We need a low-profile digital metal-gear servo to steer our 1/10 cars, which we'll also sell on its own to people building small robots. The ones we buy in are too tall for the new chassis and die of mud and crashes. It'll be made under contract, 20,000 a year, by a shop that mills, turns and hobs gears. Their finest hob is module 0.3, and they can't grind a bore under 3 mm. Retail is about $90, so it has to land at $45.

It mounts like any standard servo: 41.5 mm between the posts, 21 mm wide, four 4.5 mm holes on 49 x 10 mm that open to the ends, and 22 mm of depth below the mounting faces. The output sits 11.7 mm off centre toward the lead, and the post there is relieved for it. Keep the case under 33 mm tall, 41 mm with the arm on, and 75 g all in. The shaft is the usual 25-tooth, 5.9 mm spline with an M3 centre screw. An arm comes with it, with M3 link holes at 19 and 24 mm. The lead is 250 mm with the standard three-way plug.

We'll sell it in the 12 kg-cm class. At 7.2 V I want 1.42 N m at stall, 60 degrees in 0.09 s, and 180 degrees of travel for 500 to 2,500 microsecond pulses. That's a short pull of 6 kg at the outer hole, and 2 kg there (0.47 N m) for good. It must still work at 4.8 V, where weaker is fine. Slop under 1 degree. Expect splashes, grit and 45 °C air. If a crash turns the output past its travel, nothing should break. Our repair bench must be able to change a gear without a soldering iron. And I want our blue on it, in a colour that can't flake off.

## Design

**What the steering link asks**

1. **Loads.** Stall is 1.42 N m, so the link pulls 1.42 / 0.024 = 59 N at the outer hole. The 6 kg pull needs 6 × 9.81 × 0.024 = 1.41 N m. The speed is 60 / 0.09 = 667 degrees a second, or 111 rpm.

2. **Motor.** I take a bought iron-core brushed motor, 17 across and 17 long. A coreless one costs more, and the $45 already has to carry a machined case. With 1.52 ohm in the motor and 0.27 ohm in bridge, fuse, lead and plug, it stalls at 7.2 / 1.79 = 4.02 A. Less 0.28 A idle, at 3.46 mN m an ampere, that is 12.9 mN m. It runs at about 18,500 rpm. The ratio of 158 asks for 158 × 111 = 17,500, and the 5% over is for drag in the gears. With 5% more turns of the same wire it would run at 17,600 and leave nothing for drag.

**Getting the gears under a 33 mm roof**

3. **Layout.** The motor stands upright with its face at z = 21.5, under a bridge 1.9 thick. The usual stack puts the whole train above the motor. With its clearance this train is 10.25 tall, so from the bridge's top at 23.4 it would end at 33.65, over the limit before any roof. Instead the gears start on the bridge and step down to a deck at 16.7 beside the motor. The roof is then at 28.0, and the highest boss at 29.6.

4. **Stages.** Five spur stages: 9:31, 18:32, 10:30, 12:32 and 9:29. The output wheel is 15.5 across, with 0.15 left to the end wall, so the last stage can give no more. Three stages would then need 63-tooth wheels, 19.5 across in a case 18.6 wide inside. Four would work with 9:33 pairs, but a 9-tooth pinion of module 0.3 leaves 0.34 of metal over a 1.5 pin. The 12-tooth pinion on gear 3 leaves 0.70. Teeth and pins pass about 72%, so stall is 0.0129 × 158 × 0.72, about 1.47 N m.

5. **Tooth sizes.** The first four stages use module 0.3, the finest hob. The last takes 1.42 / 0.0074 = 192 N on a tooth, and gets module 0.5 and a 3.5 face.

6. **Gear metals.** Each compound gear is a hardened 42CrMo4 pinion pressed into a softer wheel. In one piece, the wheel would stand in the hob's way. The first two wheels are cheap free-cutting brass. The last two see about 240 and 290 MPa at their roots at stall (estimates). Brass yields near 300, so they are hard-drawn phosphor bronze, which yields at 450. Steep 25-degree flanks and shifted profiles thicken those roots.

**Carrying the shaft**

7. **Bearings.** Two 6 × 10 × 2.5 ball bearings stand 10.85 apart. The link pulls 10.8 above the upper one, which puts 118 N on it and 59 N on the lower. The last mesh adds 62 and 146 N. The worst sums are 180 and 205 N, against about 220 N static for this size. That leaves 7% for a pull at the arm's top face, and nothing for a tall ball stud.

8. **Shaft.** Gear, journals and spline are one piece of 420 stainless. The spline is finer than module 0.3, so it cannot be hobbed here. A metal injection moulded blank brings it, and the gear teeth and journals are cut afterwards.

9. **Angle sensing.** A potentiometer hangs under the deck, its slit blade sprung into the shaft's lower end. One with end stops would take the crash. This one turns endlessly, with 330 degrees of track for 180 of travel, and the controller sets the limits.

**A case that seals, cools and stays blue**

10. **Material.** At the lasting load the motor draws 1.48 A, and 1.48² × 1.79 = 3.9 W must leave through the case. Plastic would hold that heat in. A die casting would cost less each, but casting alloys dye poorly when anodised, and the fitted bores would still be milled. So the three shells are 6061-T6, milled without draft. The middle one is anodised blue, the covers black.

11. **Joints.** Lips on the middle case enter both covers, with a 0.5 cord ring squeezed 20% at each joint. Four M2 × 22 screws run from below into the top cover, with 5.6 of thread engaged. O-rings seal the screws and shaft, and a rubber grommet the lead.

12. **Tabs.** They belong to the top cover, which also holds the upper bearing, so that bearing's load reaches the posts without crossing a joint.

13. **Board and wires.** The board lies on a ledge beside the motor, parts down, over an insulating film. Two wires go to the motor and three to the potentiometer. The latter are 30 long, so the board can lie beside the case while the potentiometer is screwed in. The controller's program, not in the model yet, is to cut a stall to 2.7 A after one second and to 1 A after three. While a thermistor on the board reads 65 °C or more, it allows 0.7 A.

14. **Arm.** Milled 6061-T6. Its web seats on the shaft's end, which keeps the hub 0.5 off the cover, and a slit hub clamps the spline.

**Making**

- Shells: milled, tumbled, anodised; in each of the upper two, all pin holes and the bearing seat in one set-up.
- Wheels and motor pinion: turned and hobbed.
- Steel pinions: turned, bored to size, hobbed, hardened, then gauged, since the shop cannot grind bores this small.
- Output gear: moulded, turned, tapped, hobbed, hardened, journals ground.
- Arm: milled, slit, blind spline broached, anodised.
- Film die cut, grommet moulded, board etched and reflowed.
- Bought: motor, potentiometer, bearings, pins, rings, screws, lead and plug.

**Assembly and service**

1. Press pins and lower bearing into the middle case, and each steel pinion into its wheel.
2. Press the brass pinion onto the motor, 0.9 above its boss, push the motor up its bore and screw it to the bridge.
3. Fit the output gear, then gears 4, 3, 1 and 2, greased.
4. Put shaft ring and upper bearing in the top cover. Add the case ring and lower the cover; the bearing finds the shaft and leads the cover onto the pins.
5. Solder the wiring on the bench. Fit potentiometer, grommet and board, then solder the motor tags.
6. Close the bottom cover with its rings and screws.
7. Fit the arm; tighten the centre screw, then the clamp.

To change a gear, take off the arm, undo the four case screws and lift the top cover. For the brass pinion, lift out gears 2 and 1 and take off the bottom cover too. Cut the board's silicone, swing the board aside, unscrew potentiometer and motor, and draw them out with board and grommet, all still soldered. A forked plate 0.8 thick, which is to come with the spare pinions (not drawn yet), goes under the old one while a punch drives the shaft out of it. Then press on the new one.

**Check against the brief**

- Mount: met. The case is 40.8 × 20.2 for a gap of 41.5 × 21, and 19.5 deep below the tabs for 22; hole pattern, output position, spline, link holes and plug are as asked, and the lead is 250, though drawn shorter.
- Height: met, 29.6 of 33 for the case and 37.1 of 41 with the arm.
- Mass: not shown. The 60 g, or about 65 with arm and screws, against 75, has to be summed with the full lead and the board's parts.
- Stall torque and 6 kg pull: 1.47 N m by calculation, only 3% over, and only if teeth and pins do pass 72%; to be tested. In 45 °C air it is missed: the copper has 10% more ohm than at 20 °C, so the motor stalls at 7.2 / 1.94 = 3.71 A, which gives 1.35 N m. It needs a winding of lower resistance. While the board is at 65 °C or more, the thermistor leaves 0.17 N m for short pulls too.
- Speed: 0.085 s by calculation, running free. At 0.09 s the motor's own voltage is 6.35 V, so it may draw (7.2 − 6.35) / 1.79 = 0.47 A. Less 0.28 A idle, that leaves 0.19 A for drag in the gears; to be tested, once the run-up from rest, left out here, is worked out.
- Lasting 0.47 N m: missed at 45 °C, and in any still air above 65 − 78 = −13 °C, as the thermistor cuts the current there too. The motor gives the torque, but at 45 °C two MOSFETs would reach an estimated 177 and 186 °C against 150. In still air the case itself would rise about 78 K (3.9 W over 0.005 m² at 10 W/m²K), and a fuse of 1.5 A hold may trip at 1.48 A when that warm. In 45 °C air the case would reach about 123 °C and burn a hand, so the thermistor has the controller hold the current to 0.7 A. That makes 0.7² × 1.79 = 0.9 W, which the case sheds at about 63 °C, but it leaves only 0.17 N m. Board and cooling need work before release. For 0.47 N m to last, the MOSFETs need a thermal pad through the film to the bottom cover, the fuse more hold current, and the case a metal mount, which the leaflet asks for, that draws off enough heat to keep the board under 65 °C, or the thermistor still cuts in. So strong a fuse lets a cold stall through, so the shunt needs an amplifier and a cutout that stops a stall even if the program misses it; all to be worked out and tested.
- 4.8 V: met, at about 0.95 N m and 0.13 s.
- Travel: the 330 degrees of track cover the 180, but their match to 500 to 2,500 microseconds awaits the controller's program.
- Slop: estimated under 0.5 degrees, to be tested.
- Splash and grit: to be tested.
- Crash: no stop to break; shock on the teeth is to be tested.
- Gear change without soldering: met for the output gear and the four compound gears, which lift out. For the brass pinion, the forked plate has yet to be drawn and tried. Only 0.2 above the motor's boss, the brass pinion would let no tool under it, and a new one would mean soldering in a new motor. At 0.9 the 0.8 plate goes in. The pinion still grips 1.55 of shaft. With a friction of 0.1 and the 113 MPa at which the brass round the shaft yields, that holds 0.1 × 113 × 2π × 0.75² × 1.55 = 62 mN m, against the motor's 13. A new motor itself still needs the iron.
- Blue: met, anodised.
- $45: not costed; quotes for 20,000 a year are needed. The brushed motor, brass wheels and standard bought parts serve it.

Weak spots still open, to be settled before release:

- The pins have 0.04 of room in the top cover, so 0.02 each way, against a scatter of 0.05 each way, so many covers may need fitting. The holes need closer positions or more room.
- The pinions have only 0.015 of play on their pins after hardening, and an m6 pin takes up to 0.008 of it, so the bores must grow.
- The bronze flanks are heavily pressed at stall and will wear; their life has to be worked out.
- Walls fall to 0.27 beside the seal rebates and about 0.4 beside two screw holes. The shop must say whether it can mill them, or they must thicken.
- The lower bearing has 7% in hand at stall, and a ball more than 2.8 above the arm uses that up. The buyer has to say how high it stands; beyond 2.8 the bearing needs a higher rating.
- The current shunt gives only 40 mV at stall and has no amplifier. At the 0.7 A that keeps the case from burning a hand it gives 7 mV, so that limit needs the amplifier, then a test.

The model that follows still lacks what 0.47 N m needs to last, and the winding that 1.42 N m needs in 45 °C air, and that holds up its release.

design.py (build123d, millimetres) builds the pieces and their assembly, and ends with product, the parts list, where each made piece names the folder of its shop programs. Its other words: bodies: what moves as one, the first standing still; joins: how the copies of a body hold; joints: a tree, each at 0 in the pose drawn; couples: gears, screws, belts and cables; cables: drawn only; order: each copy with the way it comes from, and how far; show: about six seconds of the product at work; part_of: the larger machine; yearly: how many are made in a year; spec: the ratings, loads, sizes and flows of such a product; drives: what moves each axis; tools: tool points with their payload. Part 1 of 2:

FILE: design.py
"""Low-profile 12 kg-cm digital servo: three machined aluminium shells, five spur stages, one output axis."""

import math

from build123d import *


# Case. Its three shells share one origin, the middle of the base.
CASE_L, CASE_W, CASE_R = 40.8, 20.2, 1.8
SEAM_Z = 3.6  # bottom cover to middle case
DECK_Z = 16.7  # middle case to top cover
ROOF_Z = 28.0
RIM_CHAMFER, EDGE_BREAK = 0.3, 0.1
LEAD_IN, SMALL_CHAMFER = 0.3, 0.15  # the small one, where a wall is too thin for the other
OUTPUT = (11.7, 0)
MOTOR = (-10.8, 0)

# Both case joints: a lip on the middle case, which the cover's corner posts bear on; a recess and a seal rebate in the cover
WALL = 0.8
LIP_PLAY, LIP_R = 0.05, 1.2
LIP_L, LIP_W = CASE_L - 2 * (WALL + LIP_PLAY), CASE_W - 2 * (WALL + LIP_PLAY)
LIP_TOP_Z = DECK_Z + 1.0
LIP_BOTTOM_Z = SEAM_Z - 1.0
LIP_GAP_W, LIP_GAP_L = 8.6, 3.0  # the lip stops where motor and output gear come to the end walls
SEAL_CORD = 0.5
REBATE_W, REBATE_H = 0.58, 0.4  # squeezes the cord by 20%

# Case screws: JIS B 1111 pan head M2, tightened to 0.12 N m
SCREW_PITCH = (36, 15.4)
SCREW_D, SCREW_P, SCREW_HEAD_D, SCREW_HEAD_H = 2, 0.4, 3.5, 1.3
SCREW_L = 22
SCREW_HOLE_D = 2.2
SCREW_THREAD_Z = 24.0  # end of the threads in the top cover
POST_SIZE, POST_R = 4.2, 1.7  # corner posts, measured from the outer faces
RELIEF_SIZE, RELIEF_H, RELIEF_R = 4.7, 1.3, 2.0
SCREW_SEAL_SEAT_D, SCREW_SEAL_SEAT_H = 2.8, 0.6  # squeezes the ring by 20% onto the plain shank; the head bears on metal round it, at 90 MPa

# Top cover. The tabs have the standard servo pattern, 49 x 10.
TAB_SPAN, TAB_Z, TAB_T, TAB_R, TAB_ROOT_R = 54.2, 19.5, 2.6, 1.8, 0.3
MOUNT_PITCH, MOUNT_D, MOUNT_SLOT_W, MOUNT_JAW_R = (49, 10), 4.5, 3.5, 0.5
PAD_W, PAD_R, PAD_NOSE_X = 16.2, 1.5, 19.5
PAD_LOW_X, PAD_LOW_Z = -18.9, 28.3
PAD_X, PAD_Z = -15.1, 28.7
BOSSES = ((13.2, 29.2), (9.0, 29.6))  # diameter, top
SHAFT_HOLE_D = 6.4
CEILING_Z, DOME_Z = 25.25, 26.95  # over gear 3, and over gears 1 and 2
CUTTER_R = 1.6  # inside corners
PIN_BOSS_D, PIN_BOSS_Z = 3.3, 23.5  # holds gear 4 down
PIN_3_ROOM_D = 3.2
SHAFT_SEAL_BORE, SHAFT_SEAL_CORD = 5.8, 1.0
SHAFT_SEAL_SEAT_D, SHAFT_SEAL_SEAT_H = 7.6, 1.3

# Middle case
BRIDGE_X, BRIDGE_W, BRIDGE_R, BRIDGE_Z, BRIDGE_CORNER_R, BRIDGE_CHAMFER = -15.8, 16.5, 10, 23.4, 1.0, 0.2
BRIDGE_NOTCH_L, BRIDGE_NOTCH_R, BRIDGE_NOTCH_DEPTH = 8.2, 2.6, 0.9  # scallops over the two motor windows
STEP_X, STEP_Z = 3.0, 20.65  # carries pin 3
OUTPUT_ROOM_D = 16.4
GEAR_ROOM = 0.2  # round the tips of the wheels
BAY_W, BAY_END_X, BAY_Z, BAY_CORNER, BAY_R = 15.6, 19.0, 13.0, 3.2, 2.6  # room for potentiometer and board
MOTOR_PLAY = 0.1

# Bottom cover
FLOOR_Z = 1.0
FILM_T, FILM_INSET = 0.2, 0.3

# Motor
MOTOR_D, MOTOR_Z = 17, 21.5
MOTOR_L, MOTOR_CAP_L = 17, 1.5
MOTOR_CAP_D, MOTOR_BUSH_D = 16.2, 5
MOTOR_BOSS_D, MOTOR_BOSS_H, MOTOR_EDGE_R = 6, 1.2, 0.6
PILOT_PLAY = 0.04  # on the pilots and shafts of motor and potentiometer
MOTOR_SHAFT_D, MOTOR_SHAFT_L = 1.5, 3.9
MOTOR_SCREW_Y, MOTOR_SCREW_SEAT_D, MOTOR_SCREW_SINK = 5.2, 3.4, 0.4
MOTOR_DENT_X, MOTOR_DENT = -7.2, (1.1, 1.1, 0.8)
MOTOR_TAG_Y, MOTOR_TAG = 5.5, (1.5, 0.3, 2.4)
SMALL_SCREW_D, SMALL_SCREW_P, SMALL_SCREW_L, SMALL_SCREW_HEAD = 1.6, 0.35, 4, (3.2, 1.3)  # ISO 7045 M1.6 x 4
SMALL_SCREW_HOLE_D = 1.8

# Gear train, motor first: module, pressure angle, then teeth and shift of pinion and wheel. 158 to 1 in all.
STAGES = (
    (0.3, 20, (9, 0.4), (31, 0)),
    (0.3, 20, (18, 0), (32, 0)),
    (0.3, 25, (10, 0.2), (30, 0.1)),  # the steep flank and the shift give the two bronze wheels thick roots
    (0.3, 25, (12, 0.1), (32, 0.2)),
    (0.5, 20, (9, 0.4), (29, 0)),
)
BACKLASH = 0.01  # off each gear's teeth; with the play on the pins, under 0.5 degrees at the output
GEAR_BEARINGS = {1: -42.5, 2: 76, 4: 204}  # degrees: gear 1 from the motor, gear 2 from gear 1, gear 4 from the output
END_FLOAT = 0.05
MOTOR_PINION_Z, MOTOR_PINION_L = 23.6, 1.7  # 0.9 above the motor's boss, so that a forked plate gets under it
PRESS = 0.01  # interference of pins and the motor pinion
# The four compound gears. Gear 1 has its pinion above the wheel, the others below.
GEAR_SEAT_Z = {1: BRIDGE_Z, 2: BRIDGE_Z, 3: STEP_Z, 4: DECK_Z}
PINION_FACE = {1: 2.1, 2: 2.1, 3: 2.85, 4: 4.0}
WHEEL_FACE = {1: 1.0, 2: 1.2, 3: 1.5, 4: 2.6}
WHEEL_BORE = {1: 5.0, 2: 3.0, 3: 3.5, 4: 4.5}
SPIGOT_PRESS = {1: 0.03, 2: 0.03, 3: 0.06, 4: 0.06}  # the turned-down teeth bite into the softer wheel, less deeply into brass
SPIGOT_PROUD = {1: 0.3, 2: 0.1, 3: 0.1, 4: 0.1}  # keeps the wheel off the case
PIN_D = {1: 1.5, 2: 1.2, 3: 1.5, 4: 2.0}
PIN_L = {1: 6, 2: 6, 3: 10, 4: 14}
PIN_TOP_Z = {1: 27.9, 2: 27.9, 3: 27.9, 4: 27.5}
RUNNING_PLAY = 0.015  # of the hardened pinions on their pins, in grease
PINION_BORE = {n: d + RUNNING_PLAY for n, d in PIN_D.items()}
PIN_MOUTH_Z = {1: DOME_Z, 2: DOME_Z, 3: DOME_Z, 4: PIN_BOSS_Z}  # of their holes in the top cover
PIN_PLAY, PIN_HOLE_Z = 0.04, 28.2  # the pins slip into the top cover, whose holes take the longest that ISO 8734 allows

# Output gear and its two MR106 bearings, which are tight in deck and cover and take the shaft with a slip fit
BEARING_BORE, BEARING_D, BEARING_W = 6, 10, 2.5
BEARING_INNER_D, BEARING_OUTER_BORE, BALL_BAND_BORE = 7.0, 8.8, 7.04
SEAT_D, JOURNAL_D = BEARING_D - 0.01, BEARING_BORE - 0.005
UPPER_BEARING_Z = 25.05
LOWER_BEARING_Z = DECK_Z - BEARING_W
SHAFT_FLOAT = 0.15  # shaft and case stray by 0.1 together, so the case screws never clamp the bearings
COLLAR_D, COLLAR_R, COLLAR_TOP_Z = 7, 0.5, UPPER_BEARING_Z - SHAFT_FLOAT
UNDERCUT_D, UNDERCUT_W = 5.7, 0.5  # for the grinding wheel, at both shoulders
OUTPUT_END_Z = LOWER_BEARING_Z + 0.1
OUTPUT_WHEEL_Z, OUTPUT_FACE = 16.95, 3.5
SPLINE_TEETH, SPLINE_D, SPLINE_TOP_Z, SPLINE_CHAMFER = 25, 5.9, 33.7, 0.45  # 25T servo spline
SPLINE_Z, SPLINE_RUN_OUT = 29.0, 1.0  # the grooves fade into the journal; no hob is so fine, so they are moulded
SPLINE_ROOT_D, SPLINE_LAND = 5.3, 0.2  # the land is a share of the pitch
CENTRE_THREAD_D, CENTRE_THREAD_P, CENTRE_THREAD_L, CENTRE_SINK_D = 3, 0.5, 7, 3.6
SOCKET_L, SOCKET_W, SOCKET_DEPTH = 4.6, 2.0, 2.2  # takes the potentiometer's blade
CORE_D, CORE_L = 1.8, 6  # from the socket into the hub, so that the moulded blank has no thick place

# Potentiometer. It turns through, as the output gear does, so a knock on the arm meets no stop in it.
POT_D, POT_H, POT_PILOT_D, POT_PILOT_H = 11, 4.5, 8, 0.9
POT_SHAFT_D, POT_SHOULDER_H, POT_BLADE_L, POT_BLADE_W = 3.5, 1.2, 2.0, 2.04
POT_SLIT_W, POT_SLIT_L = 0.6, 3.0  # the slit blade springs into its socket with 1 N: it has no play, and slides with the shaft's float
POT_EAR_REACH, POT_EAR_ANGLE, POT_EAR_W, POT_EAR_T = 7.2, 135, 3.4, 1.0  # one ear has the screw, its twin the peg
POT_PEG_D, POT_PEG_H = 1.5, 1.5  # clocks the body
POT_TAG_PITCH, POT_TAG_REACH, POT_TAG_DROP, POT_TAG = 2.2, 7.0, 3.8, (2.0, 0.9, 0.3)

# Board, parts toward the bottom cover. Wire pads are given from its middle, along the case's x and y.
BOARD_L, BOARD_W, BOARD_T, BOARD_R = 17.4, 16.6, 0.8, 1.2
BOARD_X, BOARD_Z, BOARD_PLAY = 6.9, 4.2, 0.1  # its middle, and the ledge that it lies on
LEAD_PADS = {"signal": (6.9, -2.4), "supply": (6.9, 0), "ground": (6.9, 2.4)}
MOTOR_PADS = {"A": (-7.1, -MOTOR_TAG_Y), "B": (-7.1, MOTOR_TAG_Y)}
POT_PADS = {"low": (4.8, -7.1), "wiper": (3.0, -7.1), "high": (1.2, -7.1)}

# Grommet, lead and plug
LEAD_Z, WIRE_D = 5.1, 1.6
MOTOR_WIRE_D, POT_WIRE_D = 1.0, 0.7
MOTOR_WIRE_BOW = 2
POT_WIRE_CREST, POT_WIRE_RETURN, POT_WIRE_RUN = (0.9, 11.6), (-1.5, 9.2), (1.0, 6.7)  # 30 long, so that the board can lie beside the case
FLANGE_W, FLANGE_H, FLANGE_T, FLANGE_R, FLANGE_EDGE_R = 6.8, 4.2, 1.4, 0.5, 0.3
NECK_W, NECK_H, NECK_SQUEEZE = 5.8, 3.0, 0.1
WIRE_BORE, WIRE_WEB = 1.4, 0.6  # the grommet grips each core of the flat lead; with the neck, it is squeezed by 22 to 29%
INNER_FLANGE_T = 1.0
NOSE_L, NOSE_ROOT, NOSE_TIP, NOSE_R = 5.5, (6.0, 3.3), (5.8, 3.0), 0.6
FLANGE_CROWN, NOSE_CROWN = 0.2, 0.3  # both are arched above and below
MOULD_SEAM_W, MOULD_SEAM_H = 0.2, 0.08  # along both sides of the nose
PLUG_L, PLUG_W, PLUG_H, PLUG_PITCH, PLUG_KEY = 14, 7.9, 2.7, 2.54, 0.7  # JR servo plug
PLUG_MOUTH, PLUG_WINDOW_X, PLUG_WINDOW = 1, 8.4, (3, 1.2, 0.8)
PLUG_AT = (68, -9)  # the 250 mm lead is drawn shorter
LEAD_WAY = (((34, 0, 4.8), 15, -0.07), ((42, 0, 4.3), 24, 0), ((50, 0, 4.4), 28, -0.05), ((59, 1, 2.6), 11, -0.2))  # the red wire, the lead's twist, its slope

ARM_H, ARM_T, ARM_ROOT_D, ARM_TIP_D, ARM_HUB_D, ARM_CHAMFER = 7, 2.8, 12, 7, 9, 0.3
ARM_HOLES = (19, 24)  # M3, for a ball stud with a lock nut beneath
ARM_SOCKET_H, ARM_WEB_T, ARM_WEB_HOLE_D = 3.6, 1.2, 3.2
ARM_RECESS_D, ARM_RECESS_H = 7.5, ARM_H - ARM_SOCKET_H - ARM_WEB_T
ARM_CHIP_ROOM = 0.15  # beyond the broached teeth, beside the shaft's chamfer
ARM_RAIL, ARM_WINDOW_R, ARM_WINDOW_ENDS = 1.7, 1.1, (6.3, 3.2)  # the window keeps these radii from hub and inner hole
ARM_EAR_X, ARM_EAR_R, ARM_SLOPE_X, ARM_SLIT = -7.2, 2.7, -4.0, 0.8
ARM_SPLINE_PLAY = 0.04  # the clamp takes it up
CLAMP_SEAT_D, CLAMP_SEAT_H = 4.0, 2.0
CLAMP_SCREW_L, CLAMP_HEAD_D, CLAMP_KEY, CLAMP_KEY_DEPTH = 6, 3.8, 1.5, 1.1  # ISO 4762 M2 x 6
CENTRE_SCREW_L, CENTRE_SCREW_HEAD = 6, (6.9, 1.9)  # JIS B 1111 truss head M3 x 6
ARM_Z, ARM_TOOTH = SPLINE_TOP_Z - ARM_SOCKET_H, 4  # on this tooth it stands across the case at mid travel

BELOW = (Align.CENTER, Align.CENTER, Align.MAX)
ABOVE = (Align.CENTER, Align.CENTER, Align.MIN)
RIGHTWARD = (Align.MIN, Align.CENTER)


def toward(point, distance, angle):
    return point[0] + distance * math.cos(math.radians(angle)), point[1] + distance * math.sin(math.radians(angle))


def heading(a, b):
    return math.degrees(math.atan2(b[1] - a[1], b[0] - a[0]))


def involute(angle):
    return math.tan(angle) - angle


def pinion_teeth(n):
    """Module, pressure angle, teeth and shift of the pinion on shaft n; the motor's shaft is 0."""
    module, angle, pinion, _ = STAGES[n]
    return module, angle, *pinion


def wheel_teeth(n):
    module, angle, _, wheel = STAGES[n - 1]
    return module, angle, *wheel


def tip_d(module, angle, teeth, shift):
    return module * (teeth + 2 + 2 * shift)


def wheel_d(n):
    return tip_d(*wheel_teeth(n))


def pinion_d(n):
    return tip_d(*pinion_teeth(n))


def centre_distance(module, angle, pinion, wheel):
    """Of a shifted pair, by its working pressure angle."""
    teeth, shift, alpha = pinion[0] + wheel[0], pinion[1] + wheel[1], math.radians(angle)
    wanted, working = involute(alpha) + 2 * shift * math.tan(alpha) / teeth, alpha
    for _ in range(5):
        working -= (involute(working) - wanted) / math.tan(working) ** 2
    return module * teeth / 2 * math.cos(alpha) / math.cos(working)


def gear_axes():
    """The six shafts, from the motor to the output. Gear 3 closes the chain between gears 2 and 4."""
    centres = [centre_distance(*stage) for stage in STAGES]
    first = toward(MOTOR, centres[0], GEAR_BEARINGS[1])
    second = toward(first, centres[1], GEAR_BEARINGS[2])
    fourth = toward(OUTPUT, centres[4], GEAR_BEARINGS[4])
    span = math.dist(second, fourth)
    opening = math.degrees(math.acos((centres[2] ** 2 + span**2 - centres[3] ** 2) / (2 * centres[2] * span)))
    return [MOTOR, first, second, toward(second, centres[2], heading(second, fourth) + opening), fourth, OUTPUT]


AXES = gear_axes()
GEARS = (1, 2, 3, 4)
SCREWS = [(i * SCREW_PITCH[0] / 2, j * SCREW_PITCH[1] / 2) for i, j in ((1, 1), (-1, 1), (-1, -1), (1, -1))]
MOTOR_SCREW = (MOTOR[0], MOTOR_SCREW_Y)
POT_SCREW = toward(OUTPUT, POT_EAR_REACH, POT_EAR_ANGLE)
POT_PEG = toward(OUTPUT, POT_EAR_REACH, -POT_EAR_ANGLE)
BEARING_SEAT_Z = UPPER_BEARING_Z + BEARING_W


# Outlines


def case_outline():
    with BuildSketch() as outline:
        RectangleRounded(CASE_L, CASE_W, CASE_R)
    return outline.sketch


def lip_outline(grown=0):
    with BuildSketch() as outline:
        RectangleRounded(LIP_L + 2 * grown, LIP_W + 2 * grown, LIP_R + grown)
    return outline.sketch


def corner_squares(size, radius):
    """Four squares that reach in from the case's corners."""
    with BuildSketch() as squares:
        with GridLocations(CASE_L, CASE_W, 2, 2):
            RectangleRounded(2 * size, 2 * size, radius)
    return squares.sketch


def corners(sketch):
    """The vertices at which the outline being built kinks."""
    found = []
    for vertex in sketch.vertices():
        at = Vector(vertex)
        ways = [edge.tangent_at(end) for edge in sketch.edges() for end in (0, 1) if (edge.position_at(end) - at).length < 1e-4]
        if abs(ways[0].dot(ways[1])) < 0.999:
            found.append(vertex)
    return found


def room_outline(post_size, post_r):
    """The inside of a cover, between its corner posts."""
    with BuildSketch() as outline:
        add(lip_outline(LIP_PLAY))
        add(corner_squares(post_size, post_r), mode=Mode.SUBTRACT)
        fillet(corners(outline), CUTTER_R)
    return outline.sketch


def gear_room_outline():
    return room_outline(POST_SIZE, POST_R)


def floor_outline():
    return room_outline(RELIEF_SIZE + WALL, RELIEF_R + WALL)


def film_outline():
    with BuildSketch() as outline:
        add(floor_outline())
        offset(amount=-FILM_INSET)
    return outline.sketch


def tab_outline():
    with BuildSketch() as outline:
        RectangleRounded(TAB_SPAN, CASE_W, TAB_R)
        with GridLocations(*MOUNT_PITCH, 2, 2):
            Circle(MOUNT_D / 2, mode=Mode.SUBTRACT)
        with GridLocations(TAB_SPAN, MOUNT_PITCH[1], 2, 2):
            Rectangle(TAB_SPAN - MOUNT_PITCH[0], MOUNT_SLOT_W, mode=Mode.SUBTRACT)
        fillet(corners(outline), MOUNT_JAW_R)
    return outline.sketch


def pad_outline(start_x, corner_r=0):
    centre_x = PAD_NOSE_X - PAD_W / 2
    with BuildSketch() as outline:
        with Locations((start_x, 0)):
            Rectangle(centre_x - start_x, PAD_W, align=RIGHTWARD)
        with Locations((centre_x, 0)):
            Circle(PAD_W / 2)
        if corner_r:
            fillet(outline.vertices().group_by(Axis.X)[0], corner_r)
    return outline.sketch


def dome_outline():
    """The pocket in the top cover for wheel 2, pinion 1, the motor pinion and pin 3."""
    rooms = ((0, pinion_d(0) + 2 * GEAR_ROOM), (1, pinion_d(1) + 2 * GEAR_ROOM), (2, wheel_d(2) + 2 * GEAR_ROOM), (3, PIN_3_ROOM_D))
    with BuildSketch() as outline:
        for n, d in rooms:
            with Locations(AXES[n]):
                Circle(d / 2)
        with BuildLine():
            Polyline(*AXES[:3], close=True)
        make_face()
    return outline.sketch


def deck_room_outline():
    """Room in the deck for gear 4 and the output gear, and the gaps in the lip at both ends."""
    with BuildSketch() as outline:
        with Locations(AXES[4]):
            Circle(wheel_d(4) / 2 + GEAR_ROOM)
        with Locations(OUTPUT):
            Circle(OUTPUT_ROOM_D / 2)
        Rectangle(2 * CASE_L, BRIDGE_W, mode=Mode.INTERSECT)
        with GridLocations(CASE_L, 0, 2, 1):
            Rectangle(2 * LIP_GAP_L, LIP_GAP_W)
    return outline.sketch


def bridge_outline():
    with BuildSketch() as outline:
        with Locations(MOTOR):
            Circle(BRIDGE_R)
            Rectangle(BRIDGE_R, BRIDGE_W, align=(Align.MAX, Align.CENTER))
        with Locations((BRIDGE_X, 0)):
            Rectangle(CASE_L, BRIDGE_W, align=RIGHTWARD, mode=Mode.INTERSECT)
        fillet(outline.vertices().group_by(Axis.X)[0], BRIDGE_CORNER_R)
        with Locations(MOTOR):
            with GridLocations(0, BRIDGE_W + 2 * (BRIDGE_NOTCH_R - BRIDGE_NOTCH_DEPTH), 1, 2):
                SlotOverall(BRIDGE_NOTCH_L, 2 * BRIDGE_NOTCH_R, mode=Mode.SUBTRACT)
    return outline.sketch


def step_outline():
    with BuildSketch() as outline:
        with Locations((STEP_X, BRIDGE_W / 2)):
            Rectangle(STEP_X - MOTOR[0] - BRIDGE_NOTCH_L / 2, BRIDGE_W / 2 - AXES[4][1], align=Align.MAX)
    return outline.sketch


def bay_outline():
    with BuildSketch() as outline:
        with Locations((MOTOR[0], 0)):
            Rectangle(BAY_END_X - MOTOR[0], BAY_W, align=RIGHTWARD)
        chamfer(outline.vertices().group_by(Axis.X)[-1], BAY_CORNER)
        fillet(outline.vertices().filter_by_position(Axis.X, 0, BAY_END_X), BAY_R)
    return outline.sketch


def board_outline(grown=0):
    with BuildSketch() as outline:
        RectangleRounded(BOARD_L + 2 * grown, BOARD_W + 2 * grown, BOARD_R + grown)
    return outline.sketch


def lead_bore_outline():
    with BuildSketch() as outline:
        Rectangle(2 * WIRE_D, WIRE_WEB)
        with GridLocations(WIRE_D, 0, 3, 1):
            Circle(WIRE_BORE / 2)
    return outline.sketch


def crowned_outline(width, height, crown, corner_r):
    """A section of the grommet: its top and bottom rise by the crown."""
    x, y = width / 2, height / 2 - crown / 2
    with BuildSketch() as outline:
        with BuildLine():
            ThreePointArc((-x, y), (0, y + crown), (x, y))
            Line((x, y), (x, -y))
            ThreePointArc((x, -y), (0, -y - crown), (-x, -y))
            Line((-x, -y), (-x, y))
        make_face()
        fillet(outline.vertices(), corner_r)
    return outline.sketch


def gear_outline(module, angle, teeth, shift):
    """Involute teeth, the first one on +x."""
    alpha, pitch_r = math.radians(angle), module * teeth / 2
    base_r, root_r, tip_r = pitch_r * math.cos(alpha), pitch_r - module * (1.25 - shift), tip_d(module, angle, teeth, shift) / 2
    thickness = module * (math.pi / 2 + 2 * shift * math.tan(alpha)) - BACKLASH
    half = lambda r: math.degrees(thickness / (2 * pitch_r) + involute(alpha) - involute(math.acos(min(base_r / r, 1))))
    start_r = max(base_r, root_r)
    flank = [toward((0, 0), r, half(r)) for r in (start_r + (tip_r - start_r) * (k / 4) ** 1.5 for k in range(5))]
    with BuildSketch() as tooth:
        with BuildLine():
            Line((0, 0), flank[0])
            Spline(*flank)
            RadiusArc(flank[-1], (tip_r, 0), tip_r)
            mirror(about=Plane.XZ)
        make_face()
    with BuildSketch() as gear:
        Circle(root_r)
        with PolarLocations(0, teeth):
            add(tooth.sketch)
    return gear.sketch


def arm_outline():
    lean = math.degrees(math.acos((ARM_ROOT_D - ARM_TIP_D) / 2 / ARM_HOLES[1]))
    root, tip = toward((0, 0), ARM_ROOT_D / 2, lean), toward((ARM_HOLES[1], 0), ARM_TIP_D / 2, lean)
    with BuildSketch() as outline:
        with BuildLine():
            ThreePointArc(root, (-ARM_ROOT_D / 2, 0), (root[0], -root[1]))
            Line((root[0], -root[1]), (tip[0], -tip[1]))
            ThreePointArc((tip[0], -tip[1]), (ARM_HOLES[1] + ARM_TIP_D / 2, 0), tip)
            Line(tip, root)
        make_face()
    return outline.sketch


def arm_window_outline():
    with BuildSketch() as outline:
        add(arm_outline())
        offset(amount=-ARM_RAIL)
        Rectangle(ARM_HOLES[0], ARM_ROOT_D, align=RIGHTWARD, mode=Mode.INTERSECT)
        for x, radius in zip((0, ARM_HOLES[0]), ARM_WINDOW_ENDS):
            with Locations((x, 0)):
                Circle(radius, mode=Mode.SUBTRACT)
        fillet(corners(outline), ARM_WINDOW_R)
    return outline.sketch


def arm_hub_outline():
    with BuildSketch() as outline:
        Circle(ARM_HUB_D / 2)
        Rectangle(ARM_EAR_R - ARM_EAR_X, ARM_HUB_D, align=(Align.MAX, Align.CENTER))
    return outline.sketch


def arm_side_outline():
    """The arm from the side: the clamp ear is round, and slopes up to the top face."""
    centre, crest, end_x = (ARM_EAR_X, ARM_EAR_R), (ARM_SLOPE_X, ARM_H), ARM_HOLES[1] + ARM_TIP_D
    touch = toward(centre, ARM_EAR_R, heading(centre, crest) + math.degrees(math.acos(ARM_EAR_R / math.dist(centre, crest))))
    with BuildSketch() as outline:
        with BuildLine():
            Polyline((ARM_EAR_X, 0), (end_x, 0), (end_x, ARM_H), crest, touch)
            ThreePointArc(touch, (ARM_EAR_X - ARM_EAR_R, ARM_EAR_R), (ARM_EAR_X, 0))
        make_face()
    return outline.sketch


def spline_points(minor, major):
    """Straight-sided serrations."""
    pitch = 360 / SPLINE_TEETH
    flanks = ((-0.5 + SPLINE_LAND / 2, minor), (-SPLINE_LAND / 2, major), (SPLINE_LAND / 2, major), (0.5 - SPLINE_LAND / 2, minor))
    return [toward((0, 0), d / 2, (k + share) * pitch) for k in range(SPLINE_TEETH) for share, d in flanks]


def top_edges(part, z):
    return part.edges().filter_by_position(Axis.Z, z - 0.001, z + 0.001).filter_by(Plane.XY)


def lead_in(d, size=LEAD_IN, upward=False):
    """The cone that chamfers a hole's mouth at z = 0. The hole runs down from there, or else upward."""
    with BuildPart() as cone:
        Cone(d / 2 + size, d / 2, size, rotation=(0 if upward else 180, 0, 0), align=ABOVE)
    return cone.part


# Case


def tab_roots():
    """The blend from the top cover's end walls into its tabs."""
    with BuildPart() as blend:
        with BuildSketch(Plane.XY.offset(TAB_Z + TAB_T)):
            add(case_outline())
        extrude(amount=2 * TAB_ROOT_R)
        with Locations((0, 0, TAB_Z + TAB_T)):
            Box(TAB_SPAN, 2 * CASE_W, TAB_ROOT_R, align=BELOW)
        fillet(top_edges(blend, TAB_Z + TAB_T).filter_by_position(Axis.X, -CASE_L / 2, CASE_L / 2).filter_by_position(Axis.Y, -CASE_W / 2, CASE_W / 2), TAB_ROOT_R)
        Box(CASE_L + 4 * TAB_ROOT_R, CASE_W - 2 * TAB_ROOT_R, ROOF_Z, align=ABOVE, mode=Mode.INTERSECT)
    return blend.part


def make_top_cover():
    with BuildPart() as cover:
        with BuildSketch(Plane.XY.offset(TAB_Z)):
            add(tab_outline())
        extrude(amount=TAB_T)
        chamfer(top_edges(cover, TAB_Z + TAB_T), EDGE_BREAK)
        with BuildSketch(Plane.XY.offset(DECK_Z)):
            add(case_outline())
        extrude(amount=ROOF_Z - DECK_Z)
        chamfer(top_edges(cover, ROOF_Z), RIM_CHAMFER)
        add(tab_roots())
        with BuildSketch(Plane.XY.offset(ROOF_Z)):  # the pad, lower at the motor end
            add(pad_outline(PAD_LOW_X, PAD_R))
        extrude(amount=PAD_LOW_Z - ROOF_Z)
        with BuildSketch(Plane.XY.offset(PAD_LOW_Z)):
            add(pad_outline(PAD_X))
        extrude(amount=PAD_Z - PAD_LOW_Z)
        chamfer(top_edges(cover, PAD_Z), EDGE_BREAK)
        for d, top in BOSSES:
            with Locations((*OUTPUT, PAD_Z)):
                Cylinder(d / 2, top - PAD_Z, align=ABOVE)
            chamfer(top_edges(cover, top), EDGE_BREAK)

        # seal rebate, lip recess, gear room and the dome over the high gears
        for outline, top in ((lip_outline(REBATE_W), DECK_Z + REBATE_H), (lip_outline(LIP_PLAY), LIP_TOP_Z), (gear_room_outline(), CEILING_Z), (dome_outline(), DOME_Z)):
            with BuildSketch(Plane.XY.offset(DECK_Z)):
                add(outline)
            extrude(amount=top - DECK_Z, mode=Mode.SUBTRACT)
        with Locations((*AXES[4], PIN_BOSS_Z)):
            Cylinder(PIN_BOSS_D / 2, CEILING_Z - PIN_BOSS_Z, align=ABOVE)

        # bearing seat, shaft seal seat and shaft hole
        for d, top in ((SEAT_D, BEARING_SEAT_Z), (SHAFT_SEAL_SEAT_D, BEARING_SEAT_Z + SHAFT_SEAL_SEAT_H), (SHAFT_HOLE_D, SPLINE_TOP_Z)):
            with Locations((*OUTPUT, CEILING_Z)):
                Cylinder(d / 2, top - CEILING_Z, align=ABOVE, mode=Mode.SUBTRACT)
        for d, mouth in ((SEAT_D, CEILING_Z), (SHAFT_SEAL_SEAT_D, BEARING_SEAT_Z)):
            with Locations((*OUTPUT, mouth)):
                add(lead_in(d, upward=True), mode=Mode.SUBTRACT)
        for n in GEARS:
            with Locations((*AXES[n], PIN_MOUTH_Z[n])):
                Cylinder((PIN_D[n] + PIN_PLAY) / 2, PIN_HOLE_Z - PIN_MOUTH_Z[n], align=ABOVE, mode=Mode.SUBTRACT)
                add(lead_in(PIN_D[n] + PIN_PLAY, upward=True), mode=Mode.SUBTRACT)
        with Locations(*[(x, y, SCREW_THREAD_Z) for x, y in SCREWS]):
            Cylinder(SCREW_D / 2, SCREW_THREAD_Z - DECK_Z, align=BELOW, mode=Mode.SUBTRACT)
    return cover.part


def make_middle_case():
    with BuildPart() as case:
        with BuildSketch(Plane.XY.offset(LIP_BOTTOM_Z)):
            add(lip_outline())
        extrude(amount=LIP_TOP_Z - LIP_BOTTOM_Z)
        chamfer(case.edges().filter_by(Plane.XY), LEAD_IN)
        for outline, bottom, top in ((case_outline(), SEAM_Z, DECK_Z), (step_outline(), DECK_Z, STEP_Z), (bridge_outline(), DECK_Z, BRIDGE_Z)):
            with BuildSketch(Plane.XY.offset(bottom)):
                add(outline)
            extrude(amount=top - bottom)
        chamfer(top_edges(case, BRIDGE_Z), BRIDGE_CHAMFER)
        with BuildSketch(Plane.XY.offset(DECK_Z)):
            add(deck_room_outline())
        extrude(amount=BRIDGE_Z - DECK_Z, mode=Mode.SUBTRACT)

        # from below: the motor bore, which opens the bridge's sides, the bay, the board's ledge and the grommet's notch
        with Locations((*MOTOR, 0)):
            Cylinder((MOTOR_D + MOTOR_PLAY) / 2, MOTOR_Z, align=ABOVE, mode=Mode.SUBTRACT)
        with BuildSketch():
            add(bay_outline())
        extrude(amount=BAY_Z, mode=Mode.SUBTRACT)
        with BuildSketch():
            with Locations((BOARD_X, 0)):
                add(board_outline(BOARD_PLAY))
        extrude(amount=BOARD_Z, mode=Mode.SUBTRACT)
        with Locations((-CASE_L / 2, 0, SEAM_Z)):
            Box(2 * LIP_GAP_L, LIP_GAP_W, SEAM_Z, align=BELOW, mode=Mode.SUBTRACT)
        with Locations((CASE_L / 2, 0, 0)):
            Box(2 * LIP_GAP_L, NECK_W, SEAM_Z + NECK_H, align=ABOVE, mode=Mode.SUBTRACT)

        # from above: motor pilot and screw, bearing seat, potentiometer pilot, screw and peg, pin holes, case screws
        with Locations((*MOTOR, BRIDGE_Z)):
            Hole(MOTOR_BOSS_D / 2, BRIDGE_Z - MOTOR_Z)
        with Locations((*MOTOR_SCREW, BRIDGE_Z)):
            CounterBoreHole(SMALL_SCREW_HOLE_D / 2, MOTOR_SCREW_SEAT_D / 2, MOTOR_SCREW_SINK, BRIDGE_Z - MOTOR_Z)
        with Locations((*OUTPUT, DECK_Z)):
            CounterBoreHole(POT_PILOT_D / 2, SEAT_D / 2, BEARING_W, DECK_Z - BAY_Z)
            add(lead_in(SEAT_D), mode=Mode.SUBTRACT)
        with Locations((*POT_SCREW, DECK_Z)):
            Cylinder(SMALL_SCREW_D / 2, DECK_Z - BAY_Z, align=BELOW, mode=Mode.SUBTRACT)
        with Locations((*POT_PEG, DECK_Z)):
            Cylinder((POT_PEG_D + PILOT_PLAY) / 2, DECK_Z - BAY_Z, align=BELOW, mode=Mode.SUBTRACT)
        for n in GEARS:
            with Locations((*AXES[n], PIN_TOP_Z[n])):
                Cylinder((PIN_D[n] - PRESS) / 2, PIN_L[n], align=BELOW, mode=Mode.SUBTRACT)
            with Locations((*AXES[n], GEAR_SEAT_Z[n])):
                add(lead_in(PIN_D[n] - PRESS), mode=Mode.SUBTRACT)
        with Locations(*SCREWS):
            Cylinder(SCREW_HOLE_D / 2, LIP_TOP_Z, align=ABOVE, mode=Mode.SUBTRACT)

        # lead-ins for what comes from below
        for centre, mouth, d, size in ((MOTOR, LIP_BOTTOM_Z, MOTOR_D + MOTOR_PLAY, SMALL_CHAMFER), (MOTOR, MOTOR_Z, MOTOR_BOSS_D, LEAD_IN), (OUTPUT, BAY_Z, POT_PILOT_D, LEAD_IN)):
            with Locations((*centre, mouth)):
                add(lead_in(d, size, upward=True), mode=Mode.SUBTRACT)
    return case.part


def make_bottom_cover():
    with BuildPart() as cover:
        with BuildSketch():
            add(case_outline())
        extrude(amount=SEAM_Z)
        with BuildSketch():  # reliefs for the screw heads
            add(corner_squares(RELIEF_SIZE, RELIEF_R))
        extrude(amount=RELIEF_H, mode=Mode.SUBTRACT)
        # seal rebate, lip recess and the room for the board's parts
        for outline, floor in ((lip_outline(REBATE_W), SEAM_Z - REBATE_H), (lip_outline(LIP_PLAY), LIP_BOTTOM_Z), (floor_outline(), FLOOR_Z)):
            with BuildSketch(Plane.XY.offset(floor)):
                add(outline)
            extrude(amount=SEAM_Z - floor, mode=Mode.SUBTRACT)
        with Locations(*SCREWS):
            Cylinder(SCREW_HOLE_D / 2, SEAM_Z, align=ABOVE, mode=Mode.SUBTRACT)
            Cylinder(SCREW_SEAL_SEAT_D / 2, RELIEF_H + SCREW_SEAL_SEAT_H, align=ABOVE, mode=Mode.SUBTRACT)
    return cover.part


def make_insulator():
    with BuildPart() as film:
        with BuildSketch():
            add(film_outline())
        extrude(amount=FILM_T)
    return film.part


def make_grommet():
    """Along x, with the case's end face at x = 0."""
    wall = CASE_L / 2 - BAY_END_X
    with BuildPart() as grommet:
        for start, thickness in ((0, FLANGE_T), (-wall - INNER_FLANGE_T, INNER_FLANGE_T)):
            with BuildSketch(Plane.YZ.offset(start)):
                add(crowned_outline(FLANGE_W, FLANGE_H, FLANGE_CROWN, FLANGE_R))
            extrude(amount=thickness)
        fillet(grommet.edges().group_by(Axis.X)[-1], FLANGE_EDGE_R)
        with BuildSketch(Plane.YZ):
            Rectangle(NECK_W + 2 * NECK_SQUEEZE, NECK_H + 2 * NECK_SQUEEZE)
        extrude(amount=-wall)
        for x, size in ((FLANGE_T, NOSE_ROOT), (NOSE_L, NOSE_TIP)):
            with BuildSketch(Plane.YZ.offset(x)):
                add(crowned_outline(*size, NOSE_CROWN, NOSE_R))
        loft()
        for x, (width, _) in ((FLANGE_T, NOSE_ROOT), (NOSE_L, NOSE_TIP)):
            with BuildSketch(Plane.YZ.offset(x)):
                Rectangle(width + 2 * MOULD_SEAM_H, MOULD_SEAM_W)
        loft(ruled=True)
        with BuildSketch(Plane.YZ):
            add(lead_bore_outline())
        extrude(amount=NOSE_L, both=True, mode=Mode.SUBTRACT)
    return grommet.part


def make_board():
    with BuildPart() as board:
        with BuildSketch():
            add(board_outline())
        extrude(amount=BOARD_T)
    return board.part


# Gears


def make_motor_pinion():
    with BuildPart() as pinion:
        with BuildSketch():
            add(gear_outline(*pinion_teeth(0)))
            Circle((MOTOR_SHAFT_D - PRESS) / 2, mode=Mode.SUBTRACT)
        extrude(amount=MOTOR_PINION_L)
        add(lead_in(MOTOR_SHAFT_D - PRESS, SMALL_CHAMFER, upward=True), mode=Mode.SUBTRACT)
    return pinion.part


def wheel(n):
    with BuildPart() as disc:
        with BuildSketch():
            add(gear_outline(*wheel_teeth(n)))
            Circle(WHEEL_BORE[n] / 2, mode=Mode.SUBTRACT)
        extrude(amount=WHEEL_FACE[n])
        chamfer(top_edges(disc, 0).sort_by(SortBy.LENGTH)[-1], EDGE_BREAK)  # the side that goes onto the pinion
    return disc.part


def pinion_length(n):
    return PINION_FACE[n] + WHEEL_FACE[n] + SPIGOT_PROUD[n]


def pinion(n):
    """Its teeth run the whole length, and are turned down at the upper end to a spigot for the wheel."""
    spigot_r, length = (WHEEL_BORE[n] + SPIGOT_PRESS[n]) / 2, pinion_length(n)
    with BuildPart() as gear:
        with BuildSketch():
            add(gear_outline(*pinion_teeth(n)))
            Circle(PINION_BORE[n] / 2, mode=Mode.SUBTRACT)
        extrude(amount=length)
        with BuildSketch(Plane.XZ):
            with BuildLine():
                Polyline((spigot_r, PINION_FACE[n]), (pinion_d(n), PINION_FACE[n]), (pinion_d(n), length), (spigot_r - EDGE_BREAK, length), (spigot_r, length - EDGE_BREAK), close=True)
            make_face()
        revolve(axis=Axis.Z, mode=Mode.SUBTRACT)
        for mouth in (0, length):
            with Locations((0, 0, mouth)):
                add(lead_in(PINION_BORE[n], SMALL_CHAMFER, upward=mouth == 0), mode=Mode.SUBTRACT)
    return gear.part


def make_wheel_1():
    return wheel(1)


def make_wheel_2():
    return wheel(2)


def make_wheel_3():
    return wheel(3)


def make_wheel_4():
    return wheel(4)


def make_pinion_1():
    return pinion(1)


def make_pinion_2():
    return pinion(2)


def make_pinion_3():
    return pinion(3)


def make_pinion_4():
    return pinion(4)


def shaft_spline():
    """25T servo spline, with its run-out and its lead-in."""
    spline_r = SPLINE_D / 2
    with BuildPart() as spline:
        with BuildSketch(Plane.XY.offset(SPLINE_Z)):
            Polygon(*spline_points(SPLINE_ROOT_D, SPLINE_D), align=None)
        extrude(amount=SPLINE_TOP_Z - SPLINE_Z)
        with Locations((0, 0, SPLINE_Z)):
            Cone(JOURNAL_D / 2, SPLINE_ROOT_D / 2 - EDGE_BREAK, SPLINE_RUN_OUT, align=ABOVE)
        with BuildSketch(Plane.XZ):
            with BuildLine():
                Polyline((spline_r - SPLINE_CHAMFER, SPLINE_TOP_Z), (spline_r + SPLINE_CHAMFER, SPLINE_TOP_Z - 2 * SPLINE_CHAMFER), (spline_r + SPLINE_CHAMFER, SPLINE_TOP_Z), close=True)
            make_face()
        revolve(axis=Axis.Z, mode=Mode.SUBTRACT)
    return spline.part


def shaft_socket():
    """The hollow in the shaft's lower end, with its lead-in."""
    with BuildPart() as hollow:
        with BuildSketch(Plane.XY.offset(OUTPUT_END_Z)):
            SlotOverall(SOCKET_L, SOCKET_W)
        extrude(amount=SOCKET_DEPTH)
        with BuildSketch(Plane.XY.offset(OUTPUT_END_Z)):
            SlotOverall(SOCKET_L + 2 * SMALL_CHAMFER, SOCKET_W + 2 * SMALL_CHAMFER)
        extrude(amount=SMALL_CHAMFER, taper=45)
        with Locations((0, 0, OUTPUT_END_Z)):
            Cylinder(CORE_D / 2, CORE_L, align=ABOVE)
    return hollow.part


def make_output_gear():
    """On the output axis, at its heights in the case."""
    with BuildPart() as gear:
        for d, bottom, top in (
            (JOURNAL_D, OUTPUT_END_Z, DECK_Z - UNDERCUT_W),
            (UNDERCUT_D, DECK_Z - UNDERCUT_W, COLLAR_TOP_Z + UNDERCUT_W),
            (COLLAR_D, DECK_Z, COLLAR_TOP_Z),
            (JOURNAL_D, COLLAR_TOP_Z + UNDERCUT_W, SPLINE_Z),
        ):
            with Locations((0, 0, bottom)):
                Cylinder(d / 2, top - bottom, align=ABOVE)
        chamfer(top_edges(gear, OUTPUT_END_Z), LEAD_IN)
        with BuildSketch(Plane.XY.offset(OUTPUT_WHEEL_Z)):
            add(gear_outline(*wheel_teeth(5)))
        extrude(amount=OUTPUT_FACE)
        fillet(top_edges(gear, OUTPUT_WHEEL_Z + OUTPUT_FACE).sort_by(SortBy.LENGTH)[-1], COLLAR_R)
        add(shaft_spline())
        with Locations((0, 0, SPLINE_TOP_Z)):
            CounterSinkHole(CENTRE_THREAD_D / 2, CENTRE_SINK_D / 2, CENTRE_THREAD_L, 90)
        add(shaft_socket(), mode=Mode.SUBTRACT)
    return gear.part


def make_arm():
    with BuildPart() as arm:
        with BuildSketch(Plane.XY.offset(ARM_H)):
            add(arm_outline())
            add(arm_window_outline(), mode=Mode.SUBTRACT)
        extrude(amount=-ARM_T)
        chamfer(top_edges(arm, ARM_H), ARM_CHAMFER)
        with BuildSketch():
            add(arm_hub_outline())
        extrude(amount=ARM_H)
        with BuildSketch(Plane.XZ):
            add(arm_side_outline())
        extrude(amount=ARM_ROOT_D, both=True, mode=Mode.INTERSECT)
        with Locations((0, 0, ARM_H)):
            CounterBoreHole(ARM_WEB_HOLE_D / 2, ARM_RECESS_D / 2, ARM_RECESS_H)
            add(lead_in(ARM_RECESS_D, ARM_CHAMFER), mode=Mode.SUBTRACT)
        Cylinder(SPLINE_ROOT_D / 2, ARM_SOCKET_H, align=ABOVE, mode=Mode.SUBTRACT)
        with BuildSketch():  # 25T servo spline, blind
            Polygon(*spline_points(SPLINE_ROOT_D + ARM_SPLINE_PLAY, SPLINE_D + ARM_SPLINE_PLAY), align=None)
        extrude(amount=ARM_SOCKET_H - ARM_CHIP_ROOM, mode=Mode.SUBTRACT)
        add(lead_in(SPLINE_ROOT_D, SPLINE_CHAMFER, upward=True), mode=Mode.SUBTRACT)
        with Locations(*[(x, 0, ARM_H) for x in ARM_HOLES]):
            CounterSinkHole(CENTRE_THREAD_D / 2, CENTRE_SINK_D / 2, ARM_H, 90)
        with Locations(Plane.XZ.offset(ARM_HUB_D / 2)):  # clamp screw: clear in the near jaw, tapped in the far one
            with Locations((ARM_EAR_X, ARM_EAR_R)):
                CounterBoreHole(SCREW_HOLE_D / 2, CLAMP_SEAT_D / 2, CLAMP_SEAT_H, ARM_HUB_D / 2)
                Hole(SCREW_D / 2, ARM_HUB_D)
        Box(ARM_ROOT_D, ARM_SLIT, ARM_H, align=(Align.MAX, Align.CENTER, Align.MIN), mode=Mode.SUBTRACT)
    return arm.part


# Bought parts


def make_motor():
    """Its face is z = 0."""
    with BuildPart() as motor:
        Cylinder(MOTOR_D / 2, MOTOR_L - MOTOR_CAP_L, align=BELOW)
        fillet(top_edges(motor, 0), MOTOR_EDGE_R)
        Cylinder(MOTOR_CAP_D / 2, MOTOR_L, align=BELOW)
        Cylinder((MOTOR_BOSS_D - PILOT_PLAY) / 2, MOTOR_BOSS_H, align=ABOVE)
        with Locations((0, 0, -MOTOR_L)):
            Cylinder(MOTOR_BUSH_D / 2, MOTOR_BOSS_H, align=BELOW)
            with GridLocations(0, 2 * MOTOR_TAG_Y, 1, 2):
                Box(*MOTOR_TAG, align=BELOW)
        with Locations((0, 0, MOTOR_BOSS_H)):
            Cylinder((MOTOR_SHAFT_D + PILOT_PLAY) / 2, MOTOR_L + MOTOR_BOSS_H, align=BELOW, mode=Mode.SUBTRACT)
        with GridLocations(0, 2 * MOTOR_SCREW_Y, 1, 2):
            Cylinder(SMALL_SCREW_D / 2, SMALL_SCREW_L, align=BELOW, mode=Mode.SUBTRACT)
        with Locations((MOTOR_DENT_X, 0)):  # staked magnet stop
            Box(*MOTOR_DENT, mode=Mode.SUBTRACT)
    return motor.part


def make_rotor():
    with BuildPart() as rotor:
        with Locations((0, 0, MOTOR_SHAFT_L)):
            Cylinder(MOTOR_SHAFT_D / 2, MOTOR_SHAFT_L + MOTOR_L - END_FLOAT, align=BELOW)
        chamfer(rotor.edges().filter_by(GeomType.CIRCLE), EDGE_BREAK)
    return rotor.part

def make_potentiometer():
    """Its seating face is z = 0."""
    with BuildPart() as pot:
        Cylinder(POT_D / 2, POT_H, align=BELOW)
        Box(POT_D / 2, 3 * POT_TAG_PITCH, POT_H, align=(Align.MAX, Align.CENTER, Align.MAX))  # terminal block
        Cylinder((POT_PILOT_D - PILOT_PLAY) / 2, POT_PILOT_H, align=ABOVE)
        with BuildSketch():
            for angle in (POT_EAR_ANGLE, -POT_EAR_ANGLE):
                with Locations(toward((0, 0), POT_EAR_REACH / 2, angle)):
                    SlotCenterToCenter(POT_EAR_REACH, POT_EAR_W, rotation=angle)
            with Locations(toward((0, 0), POT_EAR_REACH, POT_EAR_ANGLE)):
                Circle(SMALL_SCREW_HOLE_D / 2, mode=Mode.SUBTRACT)
        extrude(amount=-POT_EAR_T)
        with Locations(toward((0, 0), POT_EAR_REACH, -POT_EAR_ANGLE)):
            Cylinder(POT_PEG_D / 2, POT_PEG_H, align=ABOVE)
        chamfer(top_edges(pot, POT_PEG_H), LEAD_IN)
        with Locations((-POT_TAG_REACH, 0, -POT_TAG_DROP)):
            with GridLocations(0, POT_TAG_PITCH, 1, 3):
                Box(*POT_TAG, align=(Align.MIN, Align.CENTER, Align.CENTER))
        with Locations((0, 0, -POT_H / 2)):
            Cylinder((POT_SHAFT_D + PILOT_PLAY) / 2, POT_H, align=ABOVE, mode=Mode.SUBTRACT)
    return pot.part


def make_potentiometer_shaft():
    with BuildPart() as shaft:
        with Locations((0, 0, -POT_H / 2)):
            Cylinder(POT_SHAFT_D / 2, POT_H / 2 + POT_SHOULDER_H, align=ABOVE)
        with BuildSketch(Plane.XY.offset(POT_SHOULDER_H)):
            Circle(POT_SHAFT_D / 2)
            Rectangle(POT_SHAFT_D, POT_BLADE_W, mode=Mode.INTERSECT)
        extrude(amount=POT_BLADE_L)
        chamfer(top_edges(shaft, POT_SHOULDER_H + POT_BLADE_L), LEAD_IN)
        with Locations((0, 0, POT_SHOULDER_H + POT_BLADE_L)):
            Box(2 * POT_SHAFT_D, POT_SLIT_W, POT_SLIT_L, align=BELOW, mode=Mode.SUBTRACT)
    return shaft.part


def bearing_ring(bore, outside):
    with BuildPart() as ring:
        Cylinder(outside / 2, BEARING_W, align=ABOVE)
        Hole(bore / 2)
        chamfer(ring.edges().filter_by(GeomType.CIRCLE), EDGE_BREAK)
    return ring.part


def make_bearing_inner():
    return bearing_ring(BEARING_BORE, BEARING_INNER_D)


def make_bearing_outer():
    with BuildPart() as ring:
        add(bearing_ring(BEARING_OUTER_BORE, BEARING_D))
        with BuildSketch(Plane.XY.offset(BEARING_W / 2)):  # balls and cage as one band
            Circle(BEARING_OUTER_BORE / 2)
            Circle(BALL_BAND_BORE / 2, mode=Mode.SUBTRACT)
        extrude(amount=BEARING_W / 4, both=True)
    return ring.part


def make_pin(n):
    with BuildPart() as pin:
        Cylinder(PIN_D[n] / 2, PIN_L[n], align=BELOW)
        chamfer(pin.edges().filter_by(GeomType.CIRCLE), SMALL_CHAMFER)
    return pin.part


def make_case_seal():
    """An O-ring, stretched round the lip."""
    path = lip_outline(SEAL_CORD / 2).face().outer_wire()
    with BuildPart() as seal:
        with BuildSketch(Plane(path @ 0, z_dir=path % 0)):
            Circle(SEAL_CORD / 2)
        sweep(path=path)
    return seal.part


def make_o_ring(bore, cord):
    with BuildPart() as ring:
        Torus((bore + cord) / 2, cord / 2)
    return ring.part


def make_pan_screw(d, length, head_d, head_h):
    """With a cross recess; the bearing face is z = 0."""
    with BuildPart() as screw:
        Cylinder(head_d / 2, head_h, align=ABOVE)
        fillet(top_edges(screw, head_h), head_h / 2)
        Cylinder(d / 2, length, align=BELOW)
        chamfer(top_edges(screw, -length), d / 8)
        for plane in (Plane.XZ, Plane.YZ):
            with BuildSketch(plane):
                with Locations((0, head_h)):
                    Trapezoid(d, 0.8 * head_h, 65, rotation=180, align=(Align.CENTER, Align.MIN))
            extrude(amount=d / 8, both=True, mode=Mode.SUBTRACT)
    return screw.part


def make_clamp_screw():
    with BuildPart() as screw:
        Cylinder(CLAMP_HEAD_D / 2, SCREW_D, align=ABOVE)
        chamfer(top_edges(screw, SCREW_D), SMALL_CHAMFER)
        Cylinder(SCREW_D / 2, CLAMP_SCREW_L, align=BELOW)
        with BuildSketch(Plane.XY.offset(SCREW_D)):
            RegularPolygon(CLAMP_KEY / 2, 6, major_radius=False)
        extrude(amount=-CLAMP_KEY_DEPTH, mode=Mode.SUBTRACT)
    return screw.part


def make_plug():
    """The wires enter at x = 0; two chamfered edges key it."""
    with BuildPart() as plug:
        Box(PLUG_L, PLUG_W, PLUG_H, align=(Align.MIN, Align.CENTER, Align.MIN))
        chamfer(plug.edges().filter_by(Axis.X).group_by(Axis.Z)[-1], PLUG_KEY)
        with BuildSketch(Plane.YZ.offset(PLUG_L)):
            with Locations((0, PLUG_H / 2)):
                with GridLocations(PLUG_PITCH, 0, 3, 1):
                    Rectangle(PLUG_MOUTH, PLUG_MOUTH)
        extrude(amount=-PLUG_L / 2, mode=Mode.SUBTRACT)
        with Locations((PLUG_WINDOW_X, 0, PLUG_H)):  # windows of the contacts' latches
            with GridLocations(0, PLUG_PITCH, 1, 3):
                Box(*PLUG_WINDOW, mode=Mode.SUBTRACT)
    return plug.part


# Places. Each pinion points a tooth at its wheel, and each wheel a gap at its pinion.


def pinion_turn(n):
    return heading(AXES[n], AXES[n + 1])


def wheel_turn(n):
    return heading(AXES[n], AXES[n - 1]) + 180 / wheel_teeth(n)[2]


def gear_place(n, turn, height=0):
    """So high up the pinion of gear n. Gear 1 stands upside down."""
    seat = GEAR_SEAT_Z[n] + END_FLOAT
    if n == 1:
        return Pos(*AXES[n], seat + pinion_length(n) - height) * Rot(0, 0, turn) * Rot(180, 0, 0)
    return Pos(*AXES[n], seat + height) * Rot(0, 0, turn)


def pinion_place(n):
    return gear_place(n, pinion_turn(n))


def wheel_place(n):
    return gear_place(n, wheel_turn(n), PINION_FACE[n])


ARM_TURN = wheel_turn(5) + ARM_TOOTH * 360 / SPLINE_TEETH


if __name__ == "__main__":
    inner_ring, outer_ring, case_seal = make_bearing_inner(), make_bearing_outer(), make_case_seal()
    case_screw = make_pan_screw(SCREW_D, SCREW_L, SCREW_HEAD_D, SCREW_HEAD_H)
    small_screw = make_pan_screw(SMALL_SCREW_D, SMALL_SCREW_L, *SMALL_SCREW_HEAD)
    screw_seal = make_o_ring(SCREW_D, SEAL_CORD)
    over, output_turn, arm_place = Rot(180, 0, 0), Rot(0, 0, wheel_turn(5)), Pos(*OUTPUT, ARM_Z) * Rot(0, 0, ARM_TURN)
    assembly = Compound(children=[
        Pos() * make_middle_case(),  # Middle case-1
        Pos() * make_top_cover(),  # Top cover-1
        Pos() * make_bottom_cover(),  # Bottom cover-1
        Pos(0, 0, FLOOR_Z) * make_insulator(),  # Insulator-1
        *[Pos(0, 0, z) * case_seal for z in (DECK_Z + REBATE_H / 2, SEAM_Z - REBATE_H / 2)],  # Case seal
        *[Pos(x, y, RELIEF_H) * over * case_screw for x, y in SCREWS],  # Case screw
        *[Pos(x, y, RELIEF_H + SCREW_SEAL_SEAT_H / 2) * screw_seal for x, y in SCREWS],  # Screw seal
        Pos(*MOTOR, MOTOR_Z) * make_motor(),  # Motor-1
        Pos(*MOTOR, MOTOR_Z) * make_rotor(),  # Rotor-1
        Pos(*MOTOR_SCREW, BRIDGE_Z - MOTOR_SCREW_SINK) * small_screw,  # Small screw-1
        Pos(*MOTOR, MOTOR_PINION_Z) * Rot(0, 0, pinion_turn(0)) * make_motor_pinion(),  # Motor pinion-1
        Pos(*AXES[1], PIN_TOP_Z[1]) * make_pin(1),  # First pin-1
        Pos(*AXES[2], PIN_TOP_Z[2]) * make_pin(2),  # Second pin-1
        Pos(*AXES[3], PIN_TOP_Z[3]) * make_pin(3),  # Third pin-1
        Pos(*AXES[4], PIN_TOP_Z[4]) * make_pin(4),  # Fourth pin-1
        wheel_place(1) * make_wheel_1(),  # First wheel-1
        wheel_place(2) * make_wheel_2(),  # Second wheel-1
        wheel_place(3) * make_wheel_3(),  # Third wheel-1
        wheel_place(4) * make_wheel_4(),  # Fourth wheel-1
        pinion_place(1) * make_pinion_1(),  # First pinion-1
        pinion_place(2) * make_pinion_2(),  # Second pinion-1
        pinion_place(3) * make_pinion_3(),  # Third pinion-1
        pinion_place(4) * make_pinion_4(),  # Fourth pinion-1
        Pos(*OUTPUT, 0) * output_turn * make_output_gear(),  # Output gear-1
        *[Pos(*OUTPUT, z) * inner_ring for z in (LOWER_BEARING_Z, UPPER_BEARING_Z)],  # Bearing inner ring
        *[Pos(*OUTPUT, z) * outer_ring for z in (LOWER_BEARING_Z, UPPER_BEARING_Z)],  # Bearing outer ring
        Pos(*OUTPUT, BEARING_SEAT_Z + SHAFT_SEAL_SEAT_H / 2) * make_o_ring(SHAFT_SEAL_BORE, SHAFT_SEAL_CORD),  # Shaft seal-1
        Pos(*OUTPUT, BAY_Z) * make_potentiometer(),  # Potentiometer-1
        Pos(*OUTPUT, BAY_Z) * output_turn * make_potentiometer_shaft(),  # Potentiometer shaft-1
        Pos(*POT_SCREW, BAY_Z - POT_EAR_T) * over * small_screw,  # Small screw-2
        Pos(BOARD_X, 0, BOARD_Z) * over * make_board(),  # Board-1
        Pos(CASE_L / 2, 0, LEAD_Z) * make_grommet(),  # Grommet-1
        Pos(*PLUG_AT, 0) * Rot(0, 0, -90) * make_plug(),  # Plug-1
        arm_place * make_arm(),  # Arm-1
        arm_place * Pos(ARM_EAR_X, CLAMP_SEAT_H - ARM_HUB_D / 2, ARM_EAR_R) * Rot(90, 0, 0) * make_clamp_screw(),  # Clamp screw-1
        arm_place * Pos(0, 0, ARM_H - ARM_RECESS_H) * make_pan_screw(CENTRE_THREAD_D, CENTRE_SCREW_L, *CENTRE_SCREW_HEAD),  # Centre screw-1
    ])

UP, DOWN, ALONG = [0, 0, 1], [0, 0, -1], [1, 0, 0]
ORDINALS = {1: "First", 2: "Second", 3: "Third", 4: "Fourth"}
SHAFTS = ["rotor", *[f"gear {n}" for n in GEARS], "output"]
PINIONS = ["Motor pinion-1", *[f"{ORDINALS[n]} pinion-1" for n in GEARS]]
WHEELS = [*[f"{ORDINALS[n]} wheel-1" for n in GEARS], "Output gear-1"]
VOLTS, MOTOR_OHMS = 7.2, 1.52
MOTOR_NAME = f"iron-core brushed DC motor 17 x 17, neodymium magnets, {VOLTS} V, {MOTOR_OHMS} ohm, 18700 rpm and 0.28 A without load, stall 4.7 A 0.0154 N m"
POT_NAME = "servo potentiometer 11 mm, 5k linear over 330 degrees, endless rotation without stops, slit blade"
BEARING_NAME = "ball bearing MR106, 6 x 10 x 2.5, open"
PIN_NAMES = {n: f"hardened dowel pin {PIN_D[n]:g} m6 x {PIN_L[n]}, steel, ISO 8734" for n in GEARS}
PIN_NAMES[2] = f"hardened and ground pin {PIN_D[2]:g} x {PIN_L[2]}, bearing steel"
# The last two wheels are hard-drawn CuSn8, yield 450 MPa: their roots bear 240 and 290 MPa at stall, and a third of that at the lasting torque.
WHEEL_MATERIAL = {1: "brass C360", 2: "brass C360", 3: "phosphor bronze", 4: "phosphor bronze"}
BLACK, BLUE = "#26262b anodised aluminium", "#3468c8 anodised aluminium"
STALL_TORQUE, TRAVEL = 1.42, 180  # N m at 7.2 V; degrees for pulses of 500 to 2500 microseconds
TOOL_POINT = [*toward(OUTPUT, ARM_HOLES[1], ARM_TURN), ARM_Z + ARM_H]  # the arm's outer hole


def thread(male, d, pitch, start, end):
    return {"male": male, "d": d, "pitch": pitch, "from": list(start), "to": list(end)}


def wire(d, colour, *points):
    return {"d": d, "finish": f"{colour} plastic", "through": [["case", list(at), list(way)] for at, way in points]}
